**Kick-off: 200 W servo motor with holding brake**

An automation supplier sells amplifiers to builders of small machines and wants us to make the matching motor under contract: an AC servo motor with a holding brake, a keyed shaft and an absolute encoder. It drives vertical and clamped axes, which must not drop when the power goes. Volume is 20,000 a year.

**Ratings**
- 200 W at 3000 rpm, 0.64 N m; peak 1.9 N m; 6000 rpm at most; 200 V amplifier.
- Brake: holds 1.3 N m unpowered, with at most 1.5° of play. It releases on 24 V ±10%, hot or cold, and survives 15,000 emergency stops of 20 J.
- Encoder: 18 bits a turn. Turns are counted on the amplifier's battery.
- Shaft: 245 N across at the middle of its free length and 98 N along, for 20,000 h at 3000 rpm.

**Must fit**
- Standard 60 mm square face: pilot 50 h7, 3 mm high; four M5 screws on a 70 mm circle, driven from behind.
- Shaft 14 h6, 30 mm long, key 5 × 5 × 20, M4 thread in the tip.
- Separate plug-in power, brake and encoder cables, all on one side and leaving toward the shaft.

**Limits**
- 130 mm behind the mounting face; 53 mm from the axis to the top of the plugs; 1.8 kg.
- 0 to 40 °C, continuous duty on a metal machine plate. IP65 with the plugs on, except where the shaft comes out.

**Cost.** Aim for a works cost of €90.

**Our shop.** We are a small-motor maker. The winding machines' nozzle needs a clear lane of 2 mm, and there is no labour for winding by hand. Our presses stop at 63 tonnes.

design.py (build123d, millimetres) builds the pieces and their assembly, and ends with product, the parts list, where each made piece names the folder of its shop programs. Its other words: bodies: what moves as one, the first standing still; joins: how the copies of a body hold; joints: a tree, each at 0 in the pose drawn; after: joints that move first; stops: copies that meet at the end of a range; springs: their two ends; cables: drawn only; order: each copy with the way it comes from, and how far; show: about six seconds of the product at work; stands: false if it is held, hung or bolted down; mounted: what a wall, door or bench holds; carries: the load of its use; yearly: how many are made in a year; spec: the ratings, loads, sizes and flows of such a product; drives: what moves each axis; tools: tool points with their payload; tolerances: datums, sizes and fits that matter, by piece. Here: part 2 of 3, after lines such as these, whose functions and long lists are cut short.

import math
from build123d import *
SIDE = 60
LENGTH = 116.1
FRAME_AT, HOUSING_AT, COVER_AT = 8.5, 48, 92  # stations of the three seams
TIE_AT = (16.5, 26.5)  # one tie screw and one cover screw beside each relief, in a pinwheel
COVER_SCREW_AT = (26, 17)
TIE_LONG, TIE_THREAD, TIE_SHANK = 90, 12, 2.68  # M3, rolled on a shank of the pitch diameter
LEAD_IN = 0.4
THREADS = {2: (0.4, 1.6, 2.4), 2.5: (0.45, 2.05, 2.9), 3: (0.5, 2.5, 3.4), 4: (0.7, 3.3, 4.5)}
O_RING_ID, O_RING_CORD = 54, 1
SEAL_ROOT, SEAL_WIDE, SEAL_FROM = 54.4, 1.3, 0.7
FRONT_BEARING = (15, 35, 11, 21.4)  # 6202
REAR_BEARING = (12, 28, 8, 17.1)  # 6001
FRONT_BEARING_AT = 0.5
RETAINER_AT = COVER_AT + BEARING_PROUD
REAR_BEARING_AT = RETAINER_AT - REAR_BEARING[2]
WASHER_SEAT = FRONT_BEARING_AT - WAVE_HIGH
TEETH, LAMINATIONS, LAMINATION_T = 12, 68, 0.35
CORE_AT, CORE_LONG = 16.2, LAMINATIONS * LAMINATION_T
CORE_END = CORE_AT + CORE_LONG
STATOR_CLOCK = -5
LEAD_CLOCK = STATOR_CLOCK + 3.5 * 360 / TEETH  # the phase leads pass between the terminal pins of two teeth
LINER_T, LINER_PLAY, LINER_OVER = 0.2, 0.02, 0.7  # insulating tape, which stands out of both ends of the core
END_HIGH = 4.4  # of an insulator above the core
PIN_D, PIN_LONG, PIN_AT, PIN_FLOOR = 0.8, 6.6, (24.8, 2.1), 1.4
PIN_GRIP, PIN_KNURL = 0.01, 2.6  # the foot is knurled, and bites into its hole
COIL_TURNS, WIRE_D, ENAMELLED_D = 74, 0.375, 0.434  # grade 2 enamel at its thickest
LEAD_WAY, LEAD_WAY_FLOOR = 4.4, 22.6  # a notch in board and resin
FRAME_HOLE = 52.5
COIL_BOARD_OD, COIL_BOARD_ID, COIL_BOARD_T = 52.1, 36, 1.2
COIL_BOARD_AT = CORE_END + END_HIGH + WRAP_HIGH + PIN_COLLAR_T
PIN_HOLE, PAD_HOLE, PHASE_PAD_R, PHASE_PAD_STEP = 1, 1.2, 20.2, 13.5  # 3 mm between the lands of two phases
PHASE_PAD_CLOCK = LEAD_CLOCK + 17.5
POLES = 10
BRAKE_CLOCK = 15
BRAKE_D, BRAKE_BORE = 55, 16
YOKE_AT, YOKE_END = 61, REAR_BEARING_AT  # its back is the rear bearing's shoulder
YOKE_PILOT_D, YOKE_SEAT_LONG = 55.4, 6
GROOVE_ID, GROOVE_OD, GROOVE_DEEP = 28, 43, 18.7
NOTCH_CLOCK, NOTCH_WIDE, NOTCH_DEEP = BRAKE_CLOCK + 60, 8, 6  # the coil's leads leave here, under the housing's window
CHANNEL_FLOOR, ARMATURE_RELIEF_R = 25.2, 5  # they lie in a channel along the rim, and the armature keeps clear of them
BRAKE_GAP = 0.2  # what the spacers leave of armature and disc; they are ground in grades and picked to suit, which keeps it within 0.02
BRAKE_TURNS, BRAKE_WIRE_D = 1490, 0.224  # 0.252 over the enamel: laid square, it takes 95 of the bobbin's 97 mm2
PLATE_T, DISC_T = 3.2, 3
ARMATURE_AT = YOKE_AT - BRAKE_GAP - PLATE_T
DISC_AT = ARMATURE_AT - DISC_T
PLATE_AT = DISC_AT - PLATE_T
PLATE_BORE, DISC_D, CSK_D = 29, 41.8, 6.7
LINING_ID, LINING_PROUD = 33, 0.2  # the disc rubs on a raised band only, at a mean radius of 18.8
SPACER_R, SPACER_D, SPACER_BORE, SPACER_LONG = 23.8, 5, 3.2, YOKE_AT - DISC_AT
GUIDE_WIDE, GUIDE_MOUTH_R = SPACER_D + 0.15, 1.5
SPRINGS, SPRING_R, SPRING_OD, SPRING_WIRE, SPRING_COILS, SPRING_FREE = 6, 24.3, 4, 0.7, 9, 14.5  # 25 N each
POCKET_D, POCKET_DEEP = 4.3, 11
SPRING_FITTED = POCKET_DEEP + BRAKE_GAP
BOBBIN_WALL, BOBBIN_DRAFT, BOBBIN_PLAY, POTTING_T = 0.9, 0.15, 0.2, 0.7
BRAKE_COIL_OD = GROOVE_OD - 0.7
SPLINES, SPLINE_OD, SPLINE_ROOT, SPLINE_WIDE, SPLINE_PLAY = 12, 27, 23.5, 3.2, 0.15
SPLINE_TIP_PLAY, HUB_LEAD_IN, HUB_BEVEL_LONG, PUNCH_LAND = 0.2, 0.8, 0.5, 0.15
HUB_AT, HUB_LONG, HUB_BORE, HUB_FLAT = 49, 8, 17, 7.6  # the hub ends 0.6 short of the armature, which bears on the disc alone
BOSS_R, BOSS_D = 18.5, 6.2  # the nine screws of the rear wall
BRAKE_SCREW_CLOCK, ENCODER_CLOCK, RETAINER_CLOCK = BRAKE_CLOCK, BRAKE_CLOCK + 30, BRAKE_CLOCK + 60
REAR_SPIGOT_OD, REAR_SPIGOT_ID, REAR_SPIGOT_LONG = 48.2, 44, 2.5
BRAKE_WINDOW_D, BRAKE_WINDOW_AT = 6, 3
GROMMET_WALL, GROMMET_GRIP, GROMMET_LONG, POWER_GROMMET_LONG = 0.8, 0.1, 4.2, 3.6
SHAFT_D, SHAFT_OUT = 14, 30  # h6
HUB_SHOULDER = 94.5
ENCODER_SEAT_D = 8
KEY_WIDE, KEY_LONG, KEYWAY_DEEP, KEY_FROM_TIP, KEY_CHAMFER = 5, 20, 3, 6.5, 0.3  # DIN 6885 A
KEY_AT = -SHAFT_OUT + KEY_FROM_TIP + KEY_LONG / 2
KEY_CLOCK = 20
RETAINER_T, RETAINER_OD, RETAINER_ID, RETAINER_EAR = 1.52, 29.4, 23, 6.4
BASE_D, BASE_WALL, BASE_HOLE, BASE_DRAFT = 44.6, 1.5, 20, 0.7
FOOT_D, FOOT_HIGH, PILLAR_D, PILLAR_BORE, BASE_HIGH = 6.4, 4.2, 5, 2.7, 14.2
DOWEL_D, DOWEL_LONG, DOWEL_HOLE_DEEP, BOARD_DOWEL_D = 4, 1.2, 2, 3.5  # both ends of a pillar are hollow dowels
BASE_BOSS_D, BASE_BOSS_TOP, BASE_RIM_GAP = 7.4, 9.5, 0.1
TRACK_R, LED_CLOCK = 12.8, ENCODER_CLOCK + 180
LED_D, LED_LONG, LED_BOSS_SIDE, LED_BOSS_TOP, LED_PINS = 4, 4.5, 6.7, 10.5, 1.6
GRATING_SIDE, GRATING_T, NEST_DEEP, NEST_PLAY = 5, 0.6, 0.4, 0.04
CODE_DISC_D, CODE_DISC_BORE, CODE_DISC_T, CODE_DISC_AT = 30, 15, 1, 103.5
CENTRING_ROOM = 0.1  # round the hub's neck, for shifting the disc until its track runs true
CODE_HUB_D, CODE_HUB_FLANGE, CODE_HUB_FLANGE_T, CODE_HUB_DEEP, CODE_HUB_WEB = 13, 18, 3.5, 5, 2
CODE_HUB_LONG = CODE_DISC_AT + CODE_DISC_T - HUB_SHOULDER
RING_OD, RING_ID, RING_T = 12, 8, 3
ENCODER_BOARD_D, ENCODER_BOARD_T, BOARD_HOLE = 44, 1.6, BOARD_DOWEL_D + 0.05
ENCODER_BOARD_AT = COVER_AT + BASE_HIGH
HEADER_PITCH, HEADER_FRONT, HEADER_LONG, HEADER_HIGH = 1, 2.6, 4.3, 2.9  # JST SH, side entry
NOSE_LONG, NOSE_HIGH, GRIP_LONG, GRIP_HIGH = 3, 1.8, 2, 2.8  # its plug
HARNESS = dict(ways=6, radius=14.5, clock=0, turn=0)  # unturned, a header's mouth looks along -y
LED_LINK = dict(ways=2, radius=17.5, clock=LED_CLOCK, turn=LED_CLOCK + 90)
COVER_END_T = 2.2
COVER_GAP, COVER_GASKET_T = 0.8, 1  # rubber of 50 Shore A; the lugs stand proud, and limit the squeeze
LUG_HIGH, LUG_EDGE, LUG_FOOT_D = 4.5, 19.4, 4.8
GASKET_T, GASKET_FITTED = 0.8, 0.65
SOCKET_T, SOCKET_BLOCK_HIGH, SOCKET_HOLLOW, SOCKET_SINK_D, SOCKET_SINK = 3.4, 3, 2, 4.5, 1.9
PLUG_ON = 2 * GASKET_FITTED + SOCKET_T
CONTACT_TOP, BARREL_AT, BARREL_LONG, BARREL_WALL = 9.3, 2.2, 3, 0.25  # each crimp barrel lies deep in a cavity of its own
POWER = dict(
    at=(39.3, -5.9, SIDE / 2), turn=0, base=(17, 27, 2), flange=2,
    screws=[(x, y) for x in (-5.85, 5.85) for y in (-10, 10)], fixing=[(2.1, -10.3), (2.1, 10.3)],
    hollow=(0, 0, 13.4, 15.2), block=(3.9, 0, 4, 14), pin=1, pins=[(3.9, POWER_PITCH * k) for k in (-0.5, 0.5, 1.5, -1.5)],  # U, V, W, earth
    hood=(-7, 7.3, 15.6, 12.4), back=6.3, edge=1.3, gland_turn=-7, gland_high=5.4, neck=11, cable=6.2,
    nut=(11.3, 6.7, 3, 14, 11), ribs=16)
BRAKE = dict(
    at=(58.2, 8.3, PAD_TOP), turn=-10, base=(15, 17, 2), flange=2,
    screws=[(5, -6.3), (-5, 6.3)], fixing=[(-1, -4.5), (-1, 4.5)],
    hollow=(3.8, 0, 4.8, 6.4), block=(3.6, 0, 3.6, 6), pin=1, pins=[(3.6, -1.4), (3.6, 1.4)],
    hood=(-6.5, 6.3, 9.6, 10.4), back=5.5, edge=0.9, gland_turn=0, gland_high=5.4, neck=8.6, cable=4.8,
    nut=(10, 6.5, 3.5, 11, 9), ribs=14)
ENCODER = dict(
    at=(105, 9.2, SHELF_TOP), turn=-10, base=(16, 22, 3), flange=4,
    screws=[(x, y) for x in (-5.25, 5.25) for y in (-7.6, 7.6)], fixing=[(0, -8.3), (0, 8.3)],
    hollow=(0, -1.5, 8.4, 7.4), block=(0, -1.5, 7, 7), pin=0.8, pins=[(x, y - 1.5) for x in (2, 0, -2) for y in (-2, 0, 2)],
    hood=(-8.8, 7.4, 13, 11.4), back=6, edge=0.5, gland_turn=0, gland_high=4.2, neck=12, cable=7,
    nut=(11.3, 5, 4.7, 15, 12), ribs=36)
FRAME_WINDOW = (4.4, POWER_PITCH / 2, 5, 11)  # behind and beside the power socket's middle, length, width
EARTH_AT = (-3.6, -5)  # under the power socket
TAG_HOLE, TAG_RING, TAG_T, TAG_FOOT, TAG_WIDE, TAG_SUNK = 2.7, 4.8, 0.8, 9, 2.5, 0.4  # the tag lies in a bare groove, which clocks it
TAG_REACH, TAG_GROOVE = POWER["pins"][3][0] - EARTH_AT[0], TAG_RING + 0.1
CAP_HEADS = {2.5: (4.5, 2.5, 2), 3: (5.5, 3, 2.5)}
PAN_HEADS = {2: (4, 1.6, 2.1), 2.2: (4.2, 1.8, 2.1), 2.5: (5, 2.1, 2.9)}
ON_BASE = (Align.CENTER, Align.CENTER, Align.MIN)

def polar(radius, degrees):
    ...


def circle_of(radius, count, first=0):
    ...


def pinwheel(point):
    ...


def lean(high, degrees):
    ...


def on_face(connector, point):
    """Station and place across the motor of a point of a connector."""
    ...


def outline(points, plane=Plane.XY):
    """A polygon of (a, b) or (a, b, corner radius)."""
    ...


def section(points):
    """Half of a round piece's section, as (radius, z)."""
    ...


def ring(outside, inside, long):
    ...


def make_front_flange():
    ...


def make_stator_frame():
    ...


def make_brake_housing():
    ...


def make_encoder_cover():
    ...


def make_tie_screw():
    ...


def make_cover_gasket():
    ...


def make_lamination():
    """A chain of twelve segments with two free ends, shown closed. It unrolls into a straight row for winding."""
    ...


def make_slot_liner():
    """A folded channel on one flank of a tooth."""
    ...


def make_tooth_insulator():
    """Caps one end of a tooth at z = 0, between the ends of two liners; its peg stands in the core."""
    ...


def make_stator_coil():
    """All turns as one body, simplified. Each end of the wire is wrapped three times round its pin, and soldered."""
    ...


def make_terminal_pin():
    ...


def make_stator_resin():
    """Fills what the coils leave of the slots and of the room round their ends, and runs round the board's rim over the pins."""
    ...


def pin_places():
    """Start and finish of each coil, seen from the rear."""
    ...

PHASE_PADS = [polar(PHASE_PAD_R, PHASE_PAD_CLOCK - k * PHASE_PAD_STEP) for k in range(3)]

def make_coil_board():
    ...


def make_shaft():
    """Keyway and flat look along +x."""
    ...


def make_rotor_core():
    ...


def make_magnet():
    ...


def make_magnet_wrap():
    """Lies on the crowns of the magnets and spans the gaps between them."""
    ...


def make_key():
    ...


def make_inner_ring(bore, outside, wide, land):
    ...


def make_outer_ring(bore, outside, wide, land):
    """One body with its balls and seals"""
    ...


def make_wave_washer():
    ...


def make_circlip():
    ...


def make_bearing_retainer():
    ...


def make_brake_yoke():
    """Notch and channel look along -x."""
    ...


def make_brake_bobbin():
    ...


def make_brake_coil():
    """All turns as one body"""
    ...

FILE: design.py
def make_brake_potting():
    """Closes the groove a little under the pole faces, and fills it round the coil, whose heat it leads into the yoke."""
    inner, outer, coil, flange = GROOVE_ID / 2, GROOVE_OD / 2, BRAKE_COIL_OD / 2, BOBBIN_WALL + BOBBIN_DRAFT
    rim, first, last = outer - BOBBIN_PLAY, POTTING_T + flange, GROOVE_DEEP - flange
    with BuildPart() as potting:
        revolve(section([(inner, BRAKE_GAP), (outer, BRAKE_GAP), (outer, last), (coil, last), (coil, first), (rim, first), (rim, POTTING_T), (inner, POTTING_T)]), Axis.Z)
    return potting.part


def make_brake_spring():
    return ring(SPRING_OD, SPRING_OD - 2 * SPRING_WIRE, SPRING_FITTED)


def make_armature():
    with BuildPart() as armature:
        with BuildSketch() as flat:
            Circle(BRAKE_D / 2)
            with PolarLocations(SPACER_R + GUIDE_WIDE / 2, 3):
                SlotOverall(2 * GUIDE_WIDE, GUIDE_WIDE, mode=Mode.SUBTRACT)  # slides on the spacers
            with Locations((-CHANNEL_FLOOR - ARMATURE_RELIEF_R, 0)):
                Circle(ARMATURE_RELIEF_R, mode=Mode.SUBTRACT)
            fillet([v for v in flat.vertices() if abs(math.hypot(v.X, v.Y) - BRAKE_D / 2) < 0.01], GUIDE_MOUTH_R)
        extrude(amount=PLATE_T)
        Hole(BRAKE_BORE / 2)
    return armature.part


def make_brake_plate():
    with BuildPart() as plate:
        add(ring(BRAKE_D, PLATE_BORE, PLATE_T))
        with Locations(*[Location(p, (180, 0, 0)) for p in circle_of(SPACER_R, 3)]):
            CounterSinkHole(THREADS[3][2] / 2, CSK_D / 2, counter_sink_angle=90)
    return plate.part


def make_brake_spacer():
    return ring(SPACER_D, SPACER_BORE, SPACER_LONG)


def spline_outline(wider=0.0, higher=0.0):
    with BuildSketch() as flat:
        with PolarLocations(0, SPLINES):
            Rectangle(SPLINE_OD, SPLINE_WIDE + wider, align=(Align.MIN, Align.CENTER))
        Circle(SPLINE_OD / 2 + higher, mode=Mode.INTERSECT)
        Circle(SPLINE_ROOT / 2 + higher)
        fillet(flat.vertices(), 0.4)
    return flat.sketch


def hub_bore():
    with BuildSketch() as flat:
        Circle(HUB_BORE / 2)
        split(bisect_by=Plane.YZ.offset(HUB_FLAT), keep=Keep.BOTTOM)
    return flat.sketch


def make_brake_hub():
    """The rear ends of its teeth are bevelled on tips and flanks, and lead into the disc."""
    start = HUB_LONG - HUB_BEVEL_LONG
    with BuildPart() as hub:
        extrude(spline_outline(), start)
        loft([Pos(0, 0, z) * spline_outline(-2 * less, -less).face() for z, less in ((start, PUNCH_LAND), (HUB_LONG, HUB_LEAD_IN))], ruled=True)
        extrude(hub_bore(), HUB_LONG, mode=Mode.SUBTRACT)
    return hub.part


def make_friction_disc(stock=0.0):
    """Alike on both sides; the mouths of its spline are countersunk."""
    rim, band, bore, mouth = DISC_D / 2, LINING_ID / 2, SPLINE_ROOT / 2, SPLINE_ROOT / 2 + HUB_LEAD_IN + SPLINE_TIP_PLAY
    face = [(bore, LINING_PROUD + LEAD_IN), (mouth, LINING_PROUD), (band - LINING_PROUD, LINING_PROUD), (band + stock, -stock), (rim - 0.03, -stock)]
    with BuildPart() as disc:
        revolve(section([*face, (rim, DISC_T / 2), *[(r, DISC_T - z) for r, z in face[::-1]]]), Axis.Z)
        extrude(spline_outline(SPLINE_PLAY, SPLINE_TIP_PLAY), DISC_T, mode=Mode.SUBTRACT)
    return disc.part


# ======== Encoder
def pillar_points():
    """The outside of a pillar, from the dowel in the housing to the dowel in the board."""
    low, high, top, lead = DOWEL_D / 2 - 0.015, BOARD_DOWEL_D / 2 - 0.01, BASE_HIGH + DOWEL_LONG, LEAD_IN / 2
    return [(low - lead, -DOWEL_LONG), (low, LEAD_IN - DOWEL_LONG), (low, 0), (FOOT_D / 2, 0), (FOOT_D / 2, FOOT_HIGH), (PILLAR_D / 2, FOOT_HIGH),
            (PILLAR_D / 2, BASE_HIGH - lead), (PILLAR_D / 2 - lead / 2, BASE_HIGH), (high, BASE_HIGH), (high, top - LEAD_IN), (high - lead / 2, top)]


def make_encoder_pillar():
    """Takes the screw's clamping force past the plastic, and dowels base and board to the housing."""
    with BuildPart() as pillar:
        revolve(section([(PILLAR_BORE / 2, -DOWEL_LONG), *pillar_points(), (PILLAR_BORE / 2, BASE_HIGH + DOWEL_LONG)]), Axis.Z)
    return pillar.part


def make_encoder_base():
    """Lies on the feet of three pillars. It carries the LED, and the grating in a nest; its wall keeps dust from the disc."""
    floor, r, top = FOOT_HIGH + BASE_WALL, BASE_D / 2, BASE_HIGH - BASE_RIM_GAP
    slope, boss, hole = lean(top - FOOT_HIGH, BASE_DRAFT), BASE_BOSS_TOP - FOOT_HIGH, PILLAR_D / 2 + 0.02
    led = Plane.XY.offset(FOOT_HIGH).rotated((0, 0, LED_CLOCK))
    with BuildPart() as base:
        revolve(section([(BASE_HOLE / 2, FOOT_HIGH), (r, FOOT_HIGH), (r - slope, top), (r - BASE_WALL + 0.4, top), (r - BASE_WALL + 0.4 - slope, floor, 0.5), (BASE_HOLE / 2 + 0.05, floor)]), Axis.Z)
        with Locations(*[(*p, FOOT_HIGH) for p in circle_of(BOSS_R, 3, ENCODER_CLOCK)]):
            Cone(BASE_BOSS_D / 2, BASE_BOSS_D / 2 - lean(boss, BASE_DRAFT), boss, align=ON_BASE)
            Cone(hole, hole + lean(boss, BASE_DRAFT), boss, align=ON_BASE, mode=Mode.SUBTRACT)
        with BuildSketch(led):
            with Locations((TRACK_R, 0)):
                RectangleRounded(LED_BOSS_SIDE + 0.2, LED_BOSS_SIDE + 0.2, 0.8)
        extrude(amount=LED_BOSS_TOP + NEST_DEEP - FOOT_HIGH, taper=BASE_DRAFT)
        with Locations(led.location * Pos(TRACK_R, 0, LED_BOSS_TOP - FOOT_HIGH)):
            Box(GRATING_SIDE + NEST_PLAY, GRATING_SIDE + NEST_PLAY, NEST_DEEP, align=ON_BASE, mode=Mode.SUBTRACT)
            Cone(LED_D / 2 + 0.01, LED_D / 2 + 0.08, LED_BOSS_TOP - FOOT_HIGH, align=(Align.CENTER, Align.CENTER, Align.MAX), mode=Mode.SUBTRACT)
    return base.part


def make_led():
    with BuildPart() as led:
        revolve(section([(0, 0), (LED_D / 2, 0), (LED_D / 2, LED_LONG, 1.5), (0, LED_LONG)]), Axis.Z)
        with Locations((0, -LED_PINS / 2), (0, LED_PINS / 2)):
            Box(0.4, 0.4, 0.8, align=(Align.CENTER, Align.CENTER, Align.MAX))
    return led.part


def make_grating():
    with BuildPart() as grating:
        Box(GRATING_SIDE, GRATING_SIDE, GRATING_T, align=ON_BASE)
    return grating.part


def code_hub_outside():
    """From the shoulder of the shaft to the face that looks at the board."""
    neck, flange, seat, step = CODE_HUB_D / 2, CODE_HUB_FLANGE / 2, CODE_DISC_BORE / 2 - CENTRING_ROOM, CODE_HUB_LONG - CODE_DISC_T
    return [(neck, 0), (neck, step - CODE_HUB_FLANGE_T), (flange, step - CODE_HUB_FLANGE_T), (flange, step), (seat, step), (seat, CODE_HUB_LONG)]


def make_encoder_hub():
    bore, hole, pocket, floor = ENCODER_SEAT_D / 2 + 0.01, THREADS[3][2] / 2, RING_OD / 2 + 0.1, CODE_HUB_DEEP + CODE_HUB_WEB
    with BuildPart() as hub:
        revolve(section([*code_hub_outside(), (pocket, CODE_HUB_LONG), (pocket, floor), (hole, floor), (hole, CODE_HUB_DEEP), (bore, CODE_HUB_DEEP), (bore, 0.3), (bore + 0.3, 0)]), Axis.Z)
    return hub.part


def make_code_disc():
    return ring(CODE_DISC_D, CODE_DISC_BORE, CODE_DISC_T)


def make_ring_magnet():
    with BuildPart() as magnet:
        add(ring(RING_OD, RING_ID, RING_T))
        chamfer(magnet.edges().filter_by(GeomType.CIRCLE), 0.2)
    return magnet.part


def make_encoder_board():
    with BuildPart() as board:
        Cylinder(ENCODER_BOARD_D / 2, ENCODER_BOARD_T, align=ON_BASE)
        with PolarLocations(BOSS_R, 3, ENCODER_CLOCK):
            Hole(BOARD_HOLE / 2)
    return board.part


def plug_nose(link):
    """The part of a plug that enters its header, with the rib that keys it."""
    wide = (link["ways"] + 0.4) * HEADER_PITCH
    with BuildPart() as nose:
        with Locations((0, -HEADER_FRONT, HEADER_HIGH / 2)):
            Box(wide, NOSE_LONG, NOSE_HIGH, align=(Align.CENTER, Align.MIN, Align.CENTER))
            Box(wide + 0.7, NOSE_LONG, NOSE_HIGH / 3, align=(Align.CENTER, Align.MIN, Align.MAX))
    return nose.part


def make_header(link):
    """Its contacts are left off"""
    with BuildPart() as header:
        with Locations((0, -HEADER_FRONT)):
            Box((link["ways"] + 2) * HEADER_PITCH, HEADER_LONG, HEADER_HIGH, align=(Align.CENTER, Align.MIN, Align.MIN))
        add(plug_nose(link), mode=Mode.SUBTRACT)
    return header.part


def make_board_plug(link):
    with BuildPart() as plug:
        add(plug_nose(link))
        with Locations((0, -HEADER_FRONT, HEADER_HIGH / 2)):
            Box((link["ways"] + 1) * HEADER_PITCH, GRIP_LONG, GRIP_HIGH, align=(Align.CENTER, Align.MAX, Align.CENTER))
    return plug.part


# ======== Connectors
def make_gasket(connector):
    """One lies under the socket and one under the plug; shown at its free thickness."""
    x, y, long, wide = connector["hollow"]
    with BuildPart() as gasket:
        with BuildSketch():
            RectangleRounded(*connector["base"])
            with Locations((x, y)):
                RectangleRounded(long, wide, 1, mode=Mode.SUBTRACT)
            with Locations(*connector["screws"], *connector["fixing"]):
                Circle(THREADS[2][2] / 2, mode=Mode.SUBTRACT)
        extrude(amount=GASKET_T)
    return gasket.part


def make_socket(connector):
    """The keyed housing in which the leads end: their crimped contacts are pushed in from below."""
    block, hollow, cavity = connector["block"], connector["hollow"], connector["pin"] / 2 + BARREL_WALL + 0.05
    with BuildPart() as socket:
        with BuildSketch():
            RectangleRounded(*connector["base"])
        extrude(amount=SOCKET_T)
        with BuildSketch(Plane.XY.offset(SOCKET_T)):
            with Locations(block[:2]):
                RectangleRounded(*block[2:], 1)
        extrude(amount=SOCKET_BLOCK_HIGH)
        with BuildSketch():
            with Locations(hollow[:2]):
                RectangleRounded(*hollow[2:], 1)
            with Locations(block[:2]):
                RectangleRounded(*block[2:], 1, mode=Mode.SUBTRACT)
        extrude(amount=SOCKET_HOLLOW, mode=Mode.SUBTRACT)
        with Locations(*connector["pins"]):
            Cylinder(cavity, BARREL_AT + BARREL_LONG - GASKET_FITTED, align=ON_BASE, mode=Mode.SUBTRACT)
            Hole((connector["pin"] - PIN_GRIP) / 2)
        with Locations(*connector["screws"]):
            Hole(2 / 2)  # M2 in brass inserts, which are one body with the socket here
        with Locations(*[(*p, SOCKET_T) for p in connector["fixing"]]):
            CounterBoreHole(THREADS[2][2] / 2, SOCKET_SINK_D / 2, SOCKET_SINK)
    return socket.part


def contact_points(connector, foot):
    """A pin on its barrel, at their heights over the socket's seat."""
    r, shoulder = connector["pin"] / 2, BARREL_AT + BARREL_LONG
    return [(0, foot), (r + BARREL_WALL, foot), (r + BARREL_WALL, shoulder), (r, shoulder), (r, CONTACT_TOP - 0.4 * r), (0.6 * r, CONTACT_TOP), (0, CONTACT_TOP)]


def make_contact(connector):
    with BuildPart() as contact:
        revolve(section(contact_points(connector, BARREL_AT)), Axis.Z)
    return contact.part


def gland_axis(connector, out=0.0):
    """On the cable's axis, that far from the plug's middle, with z toward the cable."""
    return Pos(0, 0, connector["gland_high"]) * Rot(0, 0, connector["gland_turn"]) * Rot(0, -90, 0) * Pos(0, 0, out)


def make_plug(connector):
    (front, rear, wide, high), (long, across, corner) = connector["hood"], connector["base"]
    block, nut_at, ribbed = connector["block"], *connector["nut"][:2]
    back = [(rear, high, connector["back"])] if connector is not ENCODER else [(rear, high - connector["back"] / 2, 1), (rear - connector["back"], high, 1)]
    with BuildPart() as plug:
        extrude(outline([(front, 0), (rear, 0), *back, (front, high, connector["edge"] + 0.1)], Plane.XZ), wide / 2, both=True)
        fillet([e for face in plug.faces().filter_by(Axis.Y) for e in face.edges() if e.center().Z > 0.1], connector["edge"])
        with BuildSketch():
            RectangleRounded(long, across - 2 * (connector is ENCODER), corner)
        extrude(amount=connector["flange"])
        with BuildSketch(gland_axis(connector, 2)):
            Circle(connector["neck"] / 2)
        extrude(amount=nut_at - 2)
        with BuildSketch(gland_axis(connector, nut_at)):
            Circle(connector["neck"] / 2 - 0.5)  # the nut's thread
        extrude(amount=ribbed - 1)
        Box(long + 0.2, across, high, align=(Align.CENTER, Align.CENTER, Align.MAX), mode=Mode.SUBTRACT)
        with BuildSketch(gland_axis(connector, 4)):
            Circle(connector["cable"] / 2 + 0.05)
        extrude(amount=nut_at + ribbed, mode=Mode.SUBTRACT)
        with BuildSketch():
            with Locations(block[:2]):
                RectangleRounded(block[2] + 0.2, block[3] + 0.2, 1)
        extrude(amount=SOCKET_BLOCK_HIGH - GASKET_FITTED + 0.2, mode=Mode.SUBTRACT)
        with Locations(*connector["pins"]):
            Cylinder(connector["pin"] / 2, CONTACT_TOP - PLUG_ON + 0.3, align=ON_BASE, mode=Mode.SUBTRACT)
        with Locations(*[(*p, high) for p in connector["screws"]]):
            CounterBoreHole(1.1, 2.3, high - connector["flange"])
    return plug.part


def make_gland_nut(connector):
    _, ribbed, flats_long, d, flats = connector["nut"]
    with BuildPart() as nut:
        with BuildSketch(Plane.XY.offset(ribbed)):
            RegularPolygon(flats / 2, 6, major_radius=False, rotation=30)
            Circle(flats * 0.56, mode=Mode.INTERSECT)
        extrude(amount=flats_long)
        revolve(section([(0, 0), (d / 2 - 0.5, 0), (d / 2, 0.5), (d / 2, ribbed - 0.5), (d / 2 - 0.5, ribbed), (0, ribbed)]), Axis.Z)
        with BuildSketch(Plane.XY.offset(1.2)):
            with PolarLocations(d / 2, connector["ribs"]):
                Rectangle(0.7, 1.3 * d / connector["ribs"])
        extrude(amount=ribbed, mode=Mode.SUBTRACT)
        Cylinder(connector["neck"] / 2 - 0.5, ribbed - 0.5, align=ON_BASE, mode=Mode.SUBTRACT)
        Hole(connector["cable"] / 2 + 0.05)
    return nut.part


def make_grommet():
    with BuildPart() as grommet:
        add(ring(BRAKE_WINDOW_D + GROMMET_GRIP, BRAKE_WINDOW_D + GROMMET_GRIP - 2 * GROMMET_WALL, GROMMET_LONG))
        fillet(grommet.edges().filter_by(GeomType.CIRCLE), 0.3)
    return grommet.part


def make_power_grommet():
    long, wide = (size + GROMMET_GRIP for size in FRAME_WINDOW[2:])
    with BuildPart() as grommet:
        with BuildSketch():
            SlotOverall(wide, long, rotation=90)
            SlotOverall(wide - 2 * GROMMET_WALL, long - 2 * GROMMET_WALL, rotation=90, mode=Mode.SUBTRACT)
        extrude(amount=POWER_GROMMET_LONG)
        fillet([edge for face in grommet.faces().filter_by(Axis.Z) for edge in face.edges()], 0.3)
    return grommet.part


def make_earth_tag():
    """The socket's fourth contact stands on a lug that is screwed to the frame, so the earth needs no lead."""
    pin = (TAG_REACH, POWER["pins"][3][1] - EARTH_AT[1])
    with BuildPart() as tag:
        with BuildSketch(Plane.XY.offset(-TAG_SUNK)):
            with Locations(((TAG_FOOT - TAG_RING) / 2, 0)):
                SlotOverall(TAG_FOOT, TAG_RING)
            with Locations((pin[0] / 2, pin[1])):
                SlotCenterToCenter(pin[0], TAG_WIDE)
            Circle(TAG_HOLE / 2, mode=Mode.SUBTRACT)
        extrude(amount=TAG_T)
        revolve(Pos(*pin) * section(contact_points(POWER, 0)), Axis((*pin, 0), (0, 0, 1)))
    return tag.part


# ======== Standard parts
def make_o_ring():
    with BuildPart() as seal:
        Torus((O_RING_ID + O_RING_CORD) / 2, O_RING_CORD / 2)
    return seal.part


def shank(d, long):
    return [(0, -long), (0.38 * d, -long), (d / 2, 0.12 * d - long)]


def make_cap_screw(d, long):
    head, high, key = CAP_HEADS[d]
    with BuildPart() as screw:
        revolve(section([*shank(d, long), (d / 2, 0), (head / 2, 0), (head / 2, 0.9 * high), (head / 2 - 0.1 * high, high), (0, high)]), Axis.Z)
        with BuildSketch(Plane.XY.offset(high)):
            RegularPolygon(key / 2, 6, major_radius=False)
        extrude(amount=-0.55 * high, mode=Mode.SUBTRACT)
    return screw.part


def make_pan_screw(d, long, pointed=False):
    head, high, recess = PAN_HEADS[d]
    tip = [(0, -long), (0.1 * d, -long), (d / 2, 0.8 * d - long)] if pointed else shank(d, long)
    with BuildPart() as screw:
        revolve(section([*tip, (d / 2, 0), (head / 2, 0), (head / 2, high, 0.55 * high), (0, high)]), Axis.Z)
        with BuildSketch(Plane.XY.offset(high)):
            Rectangle(recess, recess / 4.5)
            Rectangle(recess / 4.5, recess)
        extrude(amount=-0.6 * high, mode=Mode.SUBTRACT)
    return screw.part


def make_countersunk_screw(d, long):
    with BuildPart() as screw:
        revolve(section([*shank(d, long), (d / 2, (d - CSK_D) / 2), (CSK_D / 2, 0), (0, 0)]), Axis.Z)
        with BuildSketch():
            RegularPolygon(d / 3, 6, major_radius=False)
        extrude(amount=-0.44 * d, mode=Mode.SUBTRACT)
    return screw.part


# ======== Places
AXIS = Plane((0, 0, SIDE / 2), x_dir=(0, 1, 0), z_dir=(1, 0, 0)).location
FLIP = Rot(180, 0, 0)


def at(station, place=(0, 0), clock=0):
    return AXIS * Pos(*place, station) * Rot(0, 0, clock)


def point(station, place=(0, 0)):
    return [station, place[0], SIDE / 2 + place[1]]


def seat(connector, high=0.0, place=(0, 0)):
    station, across, top = connector["at"]
    return Pos(station, across, SIDE / 2 + top + high) * Rot(0, 0, connector["turn"]) * Pos(*place)


def gasket_seats(connector):
    squeeze = (GASKET_T - GASKET_FITTED) / 2
    return [seat(connector, high - squeeze) for high in (0, PLUG_ON - GASKET_FITTED)]


def gland(connector, out=0.0):
    return seat(connector, PLUG_ON) * gland_axis(connector, connector["nut"][0] + out)


def on_board(link):
    return at(ENCODER_BOARD_AT + ENCODER_BOARD_T, polar(link["radius"], link["clock"]), link["turn"])


TOOTH_CLOCKS = [STATOR_CLOCK + 360 * k / TEETH for k in range(TEETH)]
SPRING_PLACES = circle_of(SPRING_R, SPRINGS, BRAKE_CLOCK + 180 / SPRINGS)
SPACER_PLACES = circle_of(SPACER_R, 3, BRAKE_CLOCK)
LED_AT = COVER_AT + LED_BOSS_TOP - 0.2 - LED_LONG
SOCKET_SCREW_ON = GASKET_FITTED + SOCKET_T - SOCKET_SINK

if __name__ == "__main__":
    lamination, insulator, coil, pin, magnet = make_lamination(), make_tooth_insulator(), make_stator_coil(), make_terminal_pin(), make_magnet()
    liner, spring, spacer, pillar, o_ring = make_slot_liner(), make_brake_spring(), make_brake_spacer(), make_encoder_pillar(), make_o_ring()
    power_gasket, brake_gasket, encoder_gasket = make_gasket(POWER), make_gasket(BRAKE), make_gasket(ENCODER)
    power_contact, brake_contact, encoder_contact = make_contact(POWER), make_contact(BRAKE), make_contact(ENCODER)
    tie_screw, brake_screw, cover_screw, plate_screw = make_tie_screw(), make_cap_screw(3, 12), make_cap_screw(2.5, 8), make_countersunk_screw(3, 16)
    retainer_screw, encoder_screw, tapping_screw = make_pan_screw(2.5, 6), make_pan_screw(2.5, 22), make_pan_screw(2.2, 6.5, pointed=True)
    short_screw, long_screw = make_pan_screw(2, 6), make_pan_screw(2, 8)

    assembly = Compound(children=[
        at(0) * make_front_flange(),  # Front flange-1
        at(FRAME_AT) * make_stator_frame(),  # Stator frame-1
        at(HOUSING_AT) * make_brake_housing(),  # Brake housing-1
        at(COVER_AT) * make_encoder_cover(),  # Encoder cover-1
        at(COVER_AT + (COVER_GAP - COVER_GASKET_T) / 2) * make_cover_gasket(),  # Cover gasket-1
        *[at(seam + SEAL_FROM + SEAL_WIDE / 2) * o_ring for seam in (FRAME_AT, HOUSING_AT)],  # O-ring
        *[at(COVER_AT, p) * tie_screw for p in pinwheel(TIE_AT)],  # Tie screw
        *[at(COVER_AT + LUG_HIGH, p) * cover_screw for p in pinwheel(COVER_SCREW_AT)],  # Cover screw
        *[at(CORE_AT + k * LAMINATION_T, clock=STATOR_CLOCK) * lamination for k in range(LAMINATIONS)],  # Lamination
        *[at(CORE_AT + CORE_LONG / 2, clock=a) * side * liner for a in TOOTH_CLOCKS for side in (Pos(), FLIP)],  # Slot liner
        *[at(CORE_AT, clock=a) * FLIP * insulator for a in TOOTH_CLOCKS],  # Tooth insulator
        *[at(CORE_END, clock=a) * insulator for a in TOOTH_CLOCKS],  # Tooth insulator
        *[at(CORE_AT + CORE_LONG / 2, clock=a) * coil for a in TOOTH_CLOCKS],  # Stator coil
        *[at(CORE_END + PIN_FLOOR, p) * pin for p in pin_places()],  # Terminal pin
        at(CORE_AT + CORE_LONG / 2, clock=STATOR_CLOCK) * make_stator_resin(),  # Stator resin-1
        at(COIL_BOARD_AT) * make_coil_board(),  # Coil board-1
        at(0, clock=KEY_CLOCK) * make_shaft(),  # Shaft-1
        at(KEY_AT, polar(SHAFT_D / 2 - KEYWAY_DEEP, KEY_CLOCK), KEY_CLOCK) * Rot(0, 90, 0) * make_key(),  # Key-1
        at(CORE_AT, clock=KEY_CLOCK) * make_rotor_core(),  # Rotor core-1
        *[at(CORE_AT, clock=KEY_CLOCK + 360 * k / POLES) * magnet for k in range(POLES)],  # Rotor magnet
        at(CORE_AT, clock=KEY_CLOCK) * make_magnet_wrap(),  # Magnet wrap-1
        at(WASHER_SEAT) * make_wave_washer(),  # Wave washer-1
        at(FRONT_BEARING_AT) * make_inner_ring(*FRONT_BEARING),  # Front bearing inner ring-1
        at(FRONT_BEARING_AT) * make_outer_ring(*FRONT_BEARING),  # Front bearing outer ring-1
        at(REAR_BEARING_AT) * make_inner_ring(*REAR_BEARING),  # Rear bearing inner ring-1
        at(REAR_BEARING_AT) * make_outer_ring(*REAR_BEARING),  # Rear bearing outer ring-1
        at(RETAINER_AT) * make_circlip(),  # Circlip-1
        at(RETAINER_AT, clock=RETAINER_CLOCK) * make_bearing_retainer(),  # Bearing retainer-1
        *[at(RETAINER_AT + RETAINER_T, p) * retainer_screw for p in circle_of(BOSS_R, 3, RETAINER_CLOCK)],  # Retainer screw
        at(YOKE_AT, clock=NOTCH_CLOCK + 180) * make_brake_yoke(),  # Brake yoke-1
        at(YOKE_AT + POTTING_T) * make_brake_bobbin(),  # Brake bobbin-1
        at(YOKE_AT + POTTING_T + BOBBIN_WALL + BOBBIN_DRAFT) * make_brake_coil(),  # Brake coil-1
        at(YOKE_AT) * make_brake_potting(),  # Brake potting-1
        *[at(YOKE_AT - BRAKE_GAP, p) * spring for p in SPRING_PLACES],  # Brake spring
        at(ARMATURE_AT, clock=NOTCH_CLOCK + 180) * make_armature(),  # Armature-1
        at(DISC_AT, clock=KEY_CLOCK) * make_friction_disc(),  # Friction disc-1
        at(HUB_AT, clock=KEY_CLOCK) * make_brake_hub(),  # Brake hub-1
        at(PLATE_AT, clock=BRAKE_CLOCK) * make_brake_plate(),  # Brake plate-1
        *[at(DISC_AT, p) * spacer for p in SPACER_PLACES],  # Brake spacer
        *[at(PLATE_AT, p) * FLIP * plate_screw for p in SPACER_PLACES],  # Plate screw
        *[at(COVER_AT, p) * brake_screw for p in circle_of(BOSS_R, 3, BRAKE_SCREW_CLOCK)],  # Brake screw
        *[at(COVER_AT, p) * pillar for p in circle_of(BOSS_R, 3, ENCODER_CLOCK)],  # Encoder pillar
        at(COVER_AT) * make_encoder_base(),  # Encoder base-1
        at(LED_AT, polar(TRACK_R, LED_CLOCK), LED_CLOCK) * make_led(),  # Encoder LED-1
        at(COVER_AT + LED_BOSS_TOP, polar(TRACK_R, LED_CLOCK), LED_CLOCK) * make_grating(),  # Fixed grating-1
        at(HUB_SHOULDER) * make_encoder_hub(),  # Encoder hub-1
        at(CODE_DISC_AT) * make_code_disc(),  # Code disc-1
        at(HUB_SHOULDER + CODE_HUB_DEEP + CODE_HUB_WEB) * make_ring_magnet(),  # Turn magnet-1
        at(HUB_SHOULDER + CODE_HUB_DEEP + CODE_HUB_WEB) * make_cap_screw(3, 8),  # Hub screw-1
        at(ENCODER_BOARD_AT) * make_encoder_board(),  # Encoder board-1
        *[at(ENCODER_BOARD_AT + ENCODER_BOARD_T, p) * encoder_screw for p in circle_of(BOSS_R, 3, ENCODER_CLOCK)],  # Encoder screw
        on_board(HARNESS) * make_header(HARNESS),  # Harness header-1
        on_board(HARNESS) * make_board_plug(HARNESS),  # Harness plug-1
        on_board(LED_LINK) * make_header(LED_LINK),  # LED header-1
        on_board(LED_LINK) * make_board_plug(LED_LINK),  # LED plug-1
        seat(POWER, 0, EARTH_AT) * make_earth_tag(),  # Earth tag-1
        seat(POWER, TAG_T - TAG_SUNK, EARTH_AT) * make_pan_screw(2.5, 4),  # Earth screw-1
        seat(BRAKE, -GROMMET_LONG, (BRAKE_WINDOW_AT, 0)) * make_grommet(),  # Lead grommet-1
        seat(POWER, -POWER_GROMMET_LONG, FRAME_WINDOW[:2]) * make_power_grommet(),  # Power grommet-1
        *[place * power_gasket for place in gasket_seats(POWER)],  # Power gasket
        *[place * brake_gasket for place in gasket_seats(BRAKE)],  # Brake gasket
        *[place * encoder_gasket for place in gasket_seats(ENCODER)],  # Encoder gasket
        seat(POWER, GASKET_FITTED) * make_socket(POWER),  # Power socket-1
        seat(BRAKE, GASKET_FITTED) * make_socket(BRAKE),  # Brake socket-1
        seat(ENCODER, GASKET_FITTED) * make_socket(ENCODER),  # Encoder socket-1
        *[seat(POWER, 0, p) * power_contact for p in POWER["pins"][:3]],  # Power contact
        *[seat(BRAKE, 0, p) * brake_contact for p in BRAKE["pins"]],  # Brake contact
        *[seat(ENCODER, 0, p) * encoder_contact for p in ENCODER["pins"]],  # Encoder contact
        *[seat(c, SOCKET_SCREW_ON, p) * short_screw for c in (POWER, BRAKE) for p in c["fixing"]],  # Socket screw
        *[seat(ENCODER, SOCKET_SCREW_ON, p) * tapping_screw for p in ENCODER["fixing"]],  # Tapping screw
        seat(POWER, PLUG_ON) * make_plug(POWER),  # Power plug-1
        seat(BRAKE, PLUG_ON) * make_plug(BRAKE),  # Brake plug-1
        seat(ENCODER, PLUG_ON) * make_plug(ENCODER),  # Encoder plug-1
        gland(POWER) * make_gland_nut(POWER),  # Power gland nut-1
        gland(BRAKE) * make_gland_nut(BRAKE),  # Brake gland nut-1
        gland(ENCODER) * make_gland_nut(ENCODER),  # Encoder gland nut-1
        *[seat(c, PLUG_ON + c["flange"], p) * short_screw for c in (POWER, BRAKE) for p in c["screws"]],  # Plug screw

        *[seat(ENCODER, PLUG_ON + ENCODER["flange"], p) * long_screw for p in ENCODER["screws"]],  # Encoder plug screw
    ])


# ======== The product
def copies(name, count, first=1):
    return [f"{name}-{k}" for k in range(first, first + count)]


def made(folder, material, finish):
    return {"folder": folder, "material": material, "finish": finish}


def bought(name, material, finish, grams, **more):
    return {"bought": name, "material": material, "finish": finish, "grams": grams, **more}


def inserts(connector):
    return [{"male": False, "d": 2, "pitch": THREADS[2][0], "from": [*p, SOCKET_T], "to": [*p, 0]} for p in connector["screws"]]


def put(names, way=None, travel=20, **more):
    return {"put": [names] if isinstance(names, str) else names, **({"from": way, "travel": travel} if way else {}), **more}


def cable(d, finish, *stations):
    return {"d": d, "finish": finish, "through": [["stator", list(place), list(way)] for place, way in stations]}


def along(station, degrees):
    """A direction: so much toward the rear, and outward at that angle round the axis."""
    return [station, *polar(1, degrees)]


def tail(connector, k, high=BARREL_AT):
    return list(seat(connector, high, connector["pins"][k]).position)


def round_axis(station, radius, clock, way=1):
    """A point of a lead that runs round the axis."""
    return point(station, polar(radius, clock)), along(0, clock + 90 * way)


def phase_lead(k):
    """From its contact through grommet and notch, and once round the back of the coil board to its pad. That turn, held by dabs of silicone, is its service loop."""
    back, aside = COIL_BOARD_AT + COIL_BOARD_T, 1.15 * LEAD_D * (1 - k)
    lane, pad, hop = PHASE_PAD_R + aside, PHASE_PAD_CLOCK - k * PHASE_PAD_STEP, 1.1 * LEAD_D * (k == 1)  # the middle lead passes over the first pad
    in_notch = lambda station, radius: list((at(station, clock=LEAD_CLOCK) * Pos(radius, aside)).position)
    return [(tail(POWER, k), DOWN), (tail(POWER, k, GASKET_FITTED), DOWN),
            (in_notch(CORE_END + END_HIGH + 0.6, FRAME_HOLE / 2 - 0.2), along(0.7, LEAD_CLOCK + 180 - 10 * k)), (in_notch(back + 0.3, LEAD_WAY_FLOOR + 1.3), along(1.2, LEAD_CLOCK + 180)),
            round_axis(back + 2.6, lane, LEAD_CLOCK + 25), *[round_axis(back + 0.7, lane, LEAD_CLOCK + turn) for turn in (90, 150, 210, 270, 320)],
            round_axis(back + 0.7 + hop, lane, pad - PHASE_PAD_STEP), (point(back + 0.7, PHASE_PADS[k]), along(0, pad + 90))]


def brake_lead(k):
    """From its contact through the grommet, and in a hairpin along the yoke's channel back to the coil: its service loop."""
    bend, high, turn = NOTCH_WIDE / 2 - BRAKE_LEAD_D * (1.85 - 1.15 * k), CHANNEL_FLOOR + BRAKE_LEAD_D, YOKE_END - YOKE_SEAT_LONG
    in_yoke = lambda station, radius, aside: list((at(station, clock=NOTCH_CLOCK) * Pos(radius, aside)).position)
    return [(tail(BRAKE, k), DOWN), (tail(BRAKE, k, 0.6 - GROMMET_LONG), DOWN), (in_yoke(YOKE_AT + NOTCH_DEEP, high, -bend), REAR),
            (in_yoke(turn, high, -bend), REAR), (in_yoke(turn + bend, high, 0), along(0, NOTCH_CLOCK + 90)), (in_yoke(turn, high, bend), FRONT),
            (in_yoke(YOKE_AT + NOTCH_DEEP + 0.5, high, bend), FRONT), (in_yoke(YOKE_AT + NOTCH_DEEP / 2, BRAKE_COIL_OD / 2, bend), along(0, NOTCH_CLOCK + 180))]


def plug_way(link, way, out=0.0):
    """On the lead of one way of a board's plug, that far from the plug."""
    return list((on_board(link) * Pos(HEADER_PITCH * (way - (link["ways"] - 1) / 2), -HEADER_FRONT - GRIP_LONG - out, HEADER_HIGH / 2)).position)


def harness_lead(k, way):
    """From its contact through the cover's window, and three quarters round behind the board to the plug: long enough to plug in with the cover laid aside."""
    aside = HEADER_PITCH * (way - (HARNESS["ways"] - 1) / 2)
    lane, level = HARNESS["radius"] + aside, LENGTH - COVER_END_T - 1.5
    across = on_face(ENCODER, ENCODER["block"][:2])[1] - 0.8 * aside
    return [(tail(ENCODER, k), DOWN), (tail(ENCODER, k, -2), DOWN), (point(ENCODER_BOARD_AT + 3, (across, BASE_D / 2 + 1.4)), [1, 0, -0.2]),
            (point(level, (across - 3, BASE_D / 2 - 1.5 + 0.7 * aside)), along(0, 215)), *[round_axis(level, lane, clock) for clock in (140, 190, 240, 290)],
            (plug_way(HARNESS, way), along(0, HARNESS["turn"] + 90))]


def led_lead(way):
    """Out under the base, and in a free bow round its wall to the plug."""
    aside, under = way - 0.5, COVER_AT + (REAR_SPIGOT_LONG + FOOT_HIGH) / 2
    place = lambda station, radius, apart=HEADER_PITCH: list((at(station, clock=LED_CLOCK) * Pos(radius, aside * apart)).position)
    return [(place(LED_AT - 0.6, TRACK_R, LED_PINS), FRONT), (place(under, TRACK_R + 1.8, LED_PINS), along(0, LED_CLOCK)), (place(under, BASE_D / 2 + 1), along(0, LED_CLOCK)),
            (place(under + 4, BASE_D / 2 + 4.5), REAR), (place(ENCODER_BOARD_AT - 1, BASE_D / 2 + 4.5), REAR), (plug_way(LED_LINK, way), along(0, LED_CLOCK + 180))]


def outer_cable(connector, *way_out):
    way = gland(connector, 1).position - gland(connector).position
    return cable(connector["cable"], "black rubber", (gland(connector, -5).position, way), (gland(connector, sum(connector["nut"][1:3]) + 1).position, way), *way_out)


FRONT, REAR, UP, DOWN = [-1, 0, 0], [1, 0, 0], [0, 0, 1], [0, 0, -1]
SHEETS, INSULATORS, COILS = copies("Lamination", LAMINATIONS), copies("Tooth insulator", 2 * TEETH), copies("Stator coil", TEETH)
PINS, MAGNETS, BRAKE_SPRINGS = copies("Terminal pin", 2 * TEETH), copies("Rotor magnet", POLES), copies("Brake spring", SPRINGS)
LINERS, PILLARS = copies("Slot liner", 2 * TEETH), copies("Encoder pillar", 3)
CONTACTS = {"Power": copies("Power contact", 3), "Brake": copies("Brake contact", 2), "Encoder": copies("Encoder contact", 9)}
POWER_SOCKET = "JN4 four-way motor socket 200 V 6.5 A, IP65"
BRAKE_SOCKET = "JN4 two-way brake socket 100 V 2 A, IP65"
ENCODER_SOCKET = "nine-way encoder socket 5 V 1 A, IP65"
POWER_PLUG = "JN4 four-way angled plug with cable gland 200 V 6.5 A, IP65"
BRAKE_PLUG = "JN4 two-way angled plug with cable gland 100 V 2 A, IP65"
ENCODER_PLUG = "nine-way angled encoder plug with cable gland 5 V 1 A, IP65"
BLACK, IVORY = "#1c1c1e plastic", "#e8e2d0 plastic"
LEAD_D, BRAKE_LEAD_D, SIGNAL_D = 1, 0.8, 0.6

product = {
    "name": "AC servo motor 200 W with holding brake",
    "yearly": 20000,
    "pieces": {
        "Front flange": {**made("front_flange", "aluminium A380", "aluminium"), "threads": [{"male": False, "d": 3, "pitch": THREADS[3][0], "from": [*p, FRAME_AT], "to": [*p, 0]} for p in pinwheel(TIE_AT)]},
        "Stator frame": made("stator_frame", "aluminium 6063-T6", "#232325 paint"),
        "Brake housing": made("brake_housing", "aluminium A380", "#232325 paint"),
        "Encoder cover": made("encoder_cover", "PBT-GF30", "#29292c plastic"),
        "Tie screw": {**made("tie_screw", "bolt steel 23MnB4", "zinc steel"), "threads": [{"male": True, "d": 3, "pitch": THREADS[3][0], "from": [0, 0, TIE_THREAD - TIE_LONG], "to": [0, 0, -TIE_LONG]}]},
        "Cover gasket": made("cover_gasket", "rubber NBR", "black rubber"),
        "Lamination": made("lamination", "electrical steel M270-35A", "steel"),
        "Tooth insulator": made("tooth_insulator", "PBT-GF30 V0", IVORY),
        "Terminal pin": made("terminal_pin", "brass C260", "tinned"),
        "Coil board": made("coil_board", "FR4", "green"),
        "Shaft": made("shaft", "steel C45", "steel"),
        "Rotor core": made("rotor_core", "sintered steel", "steel"),
        "Bearing retainer": made("bearing_retainer", "steel DC01", "zinc steel"),
        "Brake yoke": made("brake_yoke", "mild steel S235", "zinc steel"),
        "Brake bobbin": made("brake_bobbin", "PBT-GF30", IVORY),
        "Brake spring": made("brake_spring", "spring steel", "spring steel"),
        "Armature": made("armature", "steel DC01", "zinc steel"),
        "Friction disc": made("friction_disc", "bakelite", "#5a4630 plastic"),
        "Brake hub": made("brake_hub", "sintered steel", "steel"),
        "Brake plate": made("brake_plate", "steel DC01", "zinc steel"),
        "Brake spacer": made("brake_spacer", "cold-heading steel C10C", "zinc steel"),
        "Encoder pillar": made("encoder_pillar", "aluminium 6061-T6", "aluminium"),
        "Encoder base": made("encoder_base", "PBT-GF30", BLACK),
        "Encoder hub": made("encoder_hub", "aluminium 6061-T6", "aluminium"),
        "Encoder board": made("encoder_board", "FR4", "green"),
        "Stator coil": bought(f"enamelled copper winding wire {WIRE_D} mm, grade 2, class F, {COIL_TURNS} turns, 0.8 ohm, 1.4 A", "copper", "copper", 5.2),
        "Slot liner": bought(f"slot insulation tape {LINER_T} mm, polyester laminate DMD, class F", "PET", "#f0ece0 plastic", 0.07),  # from the reel: the inserting machine creases and cuts it
        "Stator resin": bought("epoxy potting resin, class F", "epoxy resin", "#6b4a22 plastic", 14),
        "Rotor magnet": bought("neodymium rotor magnet N42SH, loaf 8 x 2.8 x 23.8", "neodymium magnet", "nickel", 3.6),
        "Magnet wrap": bought("resin-bonded glass fibre banding tape 0.15 mm", "glass fibre", "#d8cf9c plastic", 0.7),
        "Brake coil": bought(f"enamelled copper winding wire {BRAKE_WIRE_D} mm, grade 1, class F, {BRAKE_TURNS} turns, brake coil 24 V 7.9 W, 73 ohm", "copper", "copper", 60),
        "Brake potting": bought("epoxy potting resin, class F", "epoxy resin", "#3a2c1c plastic", 2),
        # Both bearings have the radial clearance C3, since their tight seats take up the normal one
        "Front bearing inner ring": {"bought": "BEARING 6202-2RS C3", "material": "steel", "finish": "steel"},
        "Front bearing outer ring": {"bought": "BEARING 6202-2RS C3", "material": "steel", "finish": "steel"},
        "Rear bearing inner ring": {"bought": "BEARING 6001-2RS C3", "material": "steel", "finish": "steel"},
        "Rear bearing outer ring": {"bought": "BEARING 6001-2RS C3", "material": "steel", "finish": "steel"},
        "Wave washer": bought("wave spring washer for bearing 6202, 34.6 x 29 x 0.4, 3.2 high when free, 60 N at 1.7", "spring steel", "bright steel", 0.878, flexible=True),
        "Circlip": bought("shaft circlip DIN 471 12 x 1, groove 11.5 x 1.1", "spring steel", "blackened spring steel", 0.496),
        "Key": bought("parallel key DIN6885 A 5 x 5 x 20, steel C45", "steel C45", "bright steel", 3.71),
        "O-ring": {"bought": "ORING 54x1"},
        "Encoder LED": bought("infrared LED 850 nm with collimating lens, 4 x 4.5, 1.5 V 20 mA", "epoxy resin", "clear", 0.1),
        "Fixed grating": bought("chrome-on-glass encoder grating 5 x 5 x 0.6", "glass", "clear", 0.04),
        "Code disc": bought("chrome-on-glass code disc 30 x 15 x 1, absolute, 18 bit", "glass", "clear", 1.3),
        "Turn magnet": bought("ring magnet 12 x 8 x 3, magnetised across, neodymium", "neodymium magnet", "nickel", 1.41),
        "Harness header": bought("JST SM06B-SRSS-TB header, six ways, 50 V 1 A", "PA6-GF30 V0", IVORY, 0.15),
        "Harness plug": bought("JST SHR-06V-S keyed plug with crimp contacts, six ways, 50 V 1 A", "PBT-GF30 V0", IVORY, 0.1),
        "LED header": bought("JST SM02B-SRSS-TB header, two ways, 50 V 1 A", "PA6-GF30 V0", IVORY, 0.07),
        "LED plug": bought("JST SHR-02V-S keyed plug with crimp contacts, two ways, 50 V 1 A", "PBT-GF30 V0", IVORY, 0.04),
        "Earth tag": bought("earth contact of the four-way motor socket: pin 1 on a lug M2.5 with lock teeth", "brass, tinned", "tinned", 0.35),  # the teeth are left off
        "Lead grommet": bought("rubber sleeve grommet for a 6 mm hole, bore 4.5", "rubber NBR", "black rubber", 0.07),
        "Power grommet": bought("oval rubber sleeve grommet for a 5 x 11 slot", "rubber NBR", "black rubber", 0.09),
        "Power gasket": bought("flat gasket of the four-way motor connector, 0.8 thick", "rubber NBR", "black rubber", 0.22),
        "Power socket": bought(POWER_SOCKET, "PBT-GF30 V0", BLACK, 2.4, threads=inserts(POWER)),
        "Brake gasket": bought("flat gasket of the two-way brake connector, 0.8 thick", "rubber NBR", "black rubber", 0.19),
        "Brake socket": bought(BRAKE_SOCKET, "PBT-GF30 V0", BLACK, 1.3, threads=inserts(BRAKE)),
        "Encoder gasket": bought("flat gasket of the nine-way encoder connector, 0.8 thick", "rubber NBR", "black rubber", 0.26),
        "Encoder socket": bought(ENCODER_SOCKET, "PBT-GF30 V0", BLACK, 2.3, threads=inserts(ENCODER)),
        "Power contact": bought("gold-plated crimp pin contact 1 x 7, 6.5 A", "brass", "gold", 0.07),
        "Brake contact": bought("gold-plated crimp pin contact 1 x 7, 6.5 A", "brass", "gold", 0.07),
        "Encoder contact": bought("gold-plated crimp pin contact 0.8 x 7, 1 A", "brass", "gold", 0.05),
        "Power plug": bought(POWER_PLUG, "PBT-GF30 V0", BLACK, 6),
        "Brake plug": bought(BRAKE_PLUG, "PBT-GF30 V0", BLACK, 3),
        "Encoder plug": bought(ENCODER_PLUG, "PBT-GF30 V0", BLACK, 5.5),
        "Power gland nut": bought(POWER_PLUG, "PBT-GF30 V0", BLACK, 1.1),
        "Brake gland nut": bought(BRAKE_PLUG, "PBT-GF30 V0", BLACK, 0.7),
        "Encoder gland nut": bought(ENCODER_PLUG, "PBT-GF30 V0", BLACK, 1.2),
        # Screws in metal, but for the earth's and the plugs', are set with thread-locking adhesive; the tie screws take 0.6 N m
        "Cover screw": {"bought": "ISO4762 M2.5x8", "finish": "zinc steel"},
        "Brake screw": {"bought": "ISO4762 M3x12"},
        "Plate screw": {"bought": "ISO10642 M3x16"},
        "Retainer screw": {"bought": "ISO7045 M2.5x6"},
        "Hub screw": {"bought": "ISO4762 M3x8", "finish": "stainless steel"},  # A2, which leaves the turn magnet's field alone
        "Encoder screw": {"bought": "ISO7045 M2.5x22"},
        "Earth screw": {"bought": "ISO7045 M2.5x4"},
        "Socket screw": {"bought": "ISO7045 M2x6"},
        "Tapping screw": {"bought": "TAPPING 2.2x6.5"},
        "Plug screw": {"bought": "ISO7045 M2x6", "finish": "nickel"},
        "Encoder plug screw": {"bought": "ISO7045 M2x8", "finish": "nickel"},
    },
    "bodies": {
        "stator": ["Front flange-1"],
        # The friction disc turns with the hub, but floats along its spline when the brake is open
        "rotor": ["Shaft-1", "Key-1", "Rotor core-1", *MAGNETS, "Magnet wrap-1", "Front bearing inner ring-1", "Rear bearing inner ring-1", "Circlip-1",
                  "Brake hub-1", "Friction disc-1", "Encoder hub-1", "Code disc-1", "Turn magnet-1", "Hub screw-1"],
        "armature": ["Armature-1"],
    },
    "joins": [
        *[[a, b, "weld"] for a, b in zip(SHEETS, SHEETS[1:])],  # laser seams in the grooves of the rim
        *[[sheet, "Stator frame-1", "press"] for sheet in SHEETS],  # the frame is shrunk on
        *[[COILS[k % TEETH], insulator, "tie"] for k, insulator in enumerate(INSULATORS)],
        *[[piece, "Stator resin-1", "glue"] for piece in COILS + LINERS],
        ["Stator resin-1", "Stator frame-1", "glue"],
        *[[pin, INSULATORS[TEETH + k // 2], "press"] for k, pin in enumerate(PINS)],
        *[[pin, "Coil board-1", "solder"] for pin in PINS],
        *[[pin, COILS[k // 2], "solder"] for k, pin in enumerate(PINS)],  # the wrapped ends are dipped before the board goes on
        ["Rotor core-1", "Shaft-1", "press"],
        ["Brake hub-1", "Shaft-1", "press"],
        ["Key-1", "Shaft-1", "press"],
        ["Front bearing inner ring-1", "Shaft-1", "press"],
        ["Rear bearing inner ring-1", "Shaft-1", "press"],
        ["Circlip-1", "Shaft-1", "snap"],
        *[[magnet, "Rotor core-1", "glue"] for magnet in MAGNETS],
        *[["Magnet wrap-1", magnet, "glue"] for magnet in MAGNETS],  # wound wet and cured
        ["Brake coil-1", "Brake bobbin-1", "tie"],
        ["Lead grommet-1", "Brake housing-1", "press"],
        ["Power grommet-1", "Stator frame-1", "press"],
        ["Brake potting-1", "Brake yoke-1", "glue"],
        ["Brake potting-1", "Brake bobbin-1", "glue"],
        ["Brake potting-1", "Brake coil-1", "glue"],
        *[[pillar, "Encoder base-1", "glue"] for pillar in PILLARS],  # cured on a gauge plate
        *[[f"{name} header-1", "Encoder board-1", "solder"] for name in ("Harness", "LED")],
        *[[f"{name} plug-1", f"{name} header-1", "press"] for name in ("Harness", "LED")],
        ["Encoder LED-1", "Encoder base-1", "glue"],
        ["Fixed grating-1", "Encoder base-1", "glue"],
        ["Code disc-1", "Encoder hub-1", "glue"],
        ["Turn magnet-1", "Encoder hub-1", "glue"],
        *[[contact, f"{name} socket-1", "press"] for name, contacts in CONTACTS.items() for contact in contacts],
    ],
    "joints": [
        {"name": "brake", "type": "slide", "on": "stator", "moves": "armature", "at": point(ARMATURE_AT), "axis": REAR, "range": [0, BRAKE_GAP]},
        {"name": "shaft", "type": "hinge", "on": "stator", "moves": "rotor", "at": point(0), "axis": REAR, "after": {"brake": BRAKE_GAP}},
    ],
    "stops": [
        {"joint": "brake", "at": 0, "between": ["Armature-1", "Friction disc-1"]},
        {"joint": "brake", "at": BRAKE_GAP, "between": ["Armature-1", "Brake yoke-1"]},
    ],
    "springs": [{"copy": name, "from": ["stator", point(YOKE_AT + POCKET_DEEP, p)], "to": ["armature", point(YOKE_AT - BRAKE_GAP, p)]} for name, p in zip(BRAKE_SPRINGS, SPRING_PLACES)],
    "drives": [
        # With hot magnets the winding gives 0.66 N m at the rated 1.4 A and 1.95 N m at the peak of 4.3 A; 200 W at 3000 rpm, and 6000 rpm at most, where the back EMF is 172 V
        # A phase has 3.2 ohm: 19 W cold and 26 W hot, which leave the winding about 10 K over the frame
        {"joint": "shaft", "by": ["Stator coil-1", "Rotor magnet-1"], "rated": 0.64, "peak": 1.9, "speed": 36000, "brake": True},
    ],
    "tools": [{"on": "Shaft-1", "at": point(-SHAFT_OUT / 2), "payload_kg": 25}],
    # Supplies; the amplifier with its breaker and overload trip, the brake's fused supply, relay and varistor, and the stop circuit stand in the machine's cabinet:
    # - 200 V three-phase from the amplifier, 1.4 A rated, 4.3 A peak: power cable, contacts U, V, W, three leads, coil board, twelve coils in star
    # - protective earth: power cable, fourth contact on its toothed tag, and its own screw in a groove and thread of the frame that are kept free of paint
    # - 24 V, 0.33 A through the relay, which the emergency stop opens: brake cable, two contacts, two leads, brake coil
    # - 5 V, 0.1 A, with the serial pair and the shield: encoder cable, six leads, harness plug, encoder board, LED plug, two leads, LED
    # - 3.6 V from the amplifier's battery, about 25 uA: by the same cable to the board's standby rail, which feeds only the turn sensor and the controller
    "cables": [
        outer_cable(POWER, ([-18.7, 5.7, 74], [-1, 0.45, 0.2]), ([-39, 27, 85], [-0.4, 1, 0.5]), ([-42, 47, 96], [0, 1, 0.5])),
        outer_cable(BRAKE, ([-2.7, 20.9, 76], [-1, 0.28, 0.25]), ([-27, 32, 88], [-1, 0.9, 0.8]), ([-35, 50, 100], [-0.2, 1, 0.6])),
        outer_cable(ENCODER, ([55, 18.2, 77.5], [-1, 0.17, 0.2]), ([13, 26.6, 86], [-1, 0.3, 0.3]), ([-26, 52, 106], [-0.8, 1, 0.6])),
        *[cable(LEAD_D, f"{colour} plastic", *phase_lead(k)) for k, colour in enumerate(("red", "white", "black"))],
        *[cable(BRAKE_LEAD_D, f"{colour} plastic", *brake_lead(k)) for k, colour in enumerate(("white", "black"))],
        *[cable(SIGNAL_D, f"{colour} plastic", *harness_lead(k, way)) for way, (k, colour) in enumerate(((2, "grey"), (5, "white"), (1, "blue"), (4, "orange"), (0, "black"), (3, "red")))],
        *[cable(SIGNAL_D, f"{colour} plastic", *led_lead(way)) for way, colour in enumerate(("black", "red"))],
    ],
    "order": [
        {"group": "stator", "steps": [
            put(SHEETS[0]),
            *[put(sheet, REAR, 5) for sheet in SHEETS[1:]],  # the stack is welded along the back of each segment
            *[put(LINERS[first::2], REAR, 30) for first in (0, 1)],
            *[put(INSULATORS[first:TEETH:2], FRONT) for first in (0, 1)],
            *[put(INSULATORS[TEETH + first::2], REAR) for first in (0, 1)],
            put(PINS, REAR, 10),
            # For winding, the stack is unrolled from its parted joint: the teeth then stand in a row 14.4 apart, with lanes of 2 and more for the nozzle.
            # It is rolled up again on a mandrel, and its two ends are welded together. It is shown closed throughout
            *[put(COILS[first::2], in_place="wound") for first in (0, 1)],
            put("Coil board-1", REAR, 10)]},  # with its three leads soldered in, and their contacts crimped on
        # The contacts go into their socket once their leads have been led out through the window; the socket is held a hand's width off meanwhile
        *[{"group": f"{name} socket", "steps": [put(f"{name} socket-1"), put(contacts, DOWN, 12)]} for name, contacts in CONTACTS.items()],
        {"group": "frame", "steps": [
            put("Stator frame-1"),
            put("@stator", FRONT, 45),
            put("Stator resin-1", in_place="poured"),  # the earth screw's hole is plugged down to the core meanwhile
            put("O-ring-2", REAR, 10),
            put("Power grommet-1", UP, 10),
            put("Earth tag-1", UP),
            put("Earth screw-1", UP),
            put("Power gasket-1", UP),
            put("@Power socket", UP),  # the leads are drawn back and laid down through the frame's open rear
            put(copies("Socket screw", 2), UP)]},
        {"group": "rotor", "steps": [
            put("Shaft-1"),
            put("Rotor core-1", REAR, 90),
            put(MAGNETS, REAR, 90),
            put("Magnet wrap-1", in_place="wound"),
            put("Brake hub-1", REAR, 55),
            put(["Front bearing inner ring-1", "Front bearing outer ring-1"], FRONT, 45)]},
        {"group": "coil", "steps": [put("Brake bobbin-1"), put("Brake coil-1", in_place="wound")]},
        {"group": "brake", "steps": [
            put("Brake yoke-1"),
            put("@coil", FRONT, 25),
            put("Brake potting-1", in_place="poured"),
            put(BRAKE_SPRINGS, FRONT),
            put(copies("Brake spacer", 3), FRONT),
            put("Armature-1", FRONT),
            put("Friction disc-1", FRONT),  # centred by a mandrel in the yoke's bore; the springs keep it there from now on
            put("Brake plate-1", FRONT),
            put(copies("Plate screw", 3), FRONT, 25)]},
        {"group": "housing", "steps": [
            put("Brake housing-1"),
            put("@brake", FRONT, 40),  # the leads go out through the window first, and lie in the yoke's channel as it slides in
            put(copies("Brake screw", 3), REAR),
            put("Lead grommet-1", UP, 10),
            put("Brake gasket-1", UP),
            put("@Brake socket", UP),
            put(copies("Socket screw", 2, 3), UP)]},
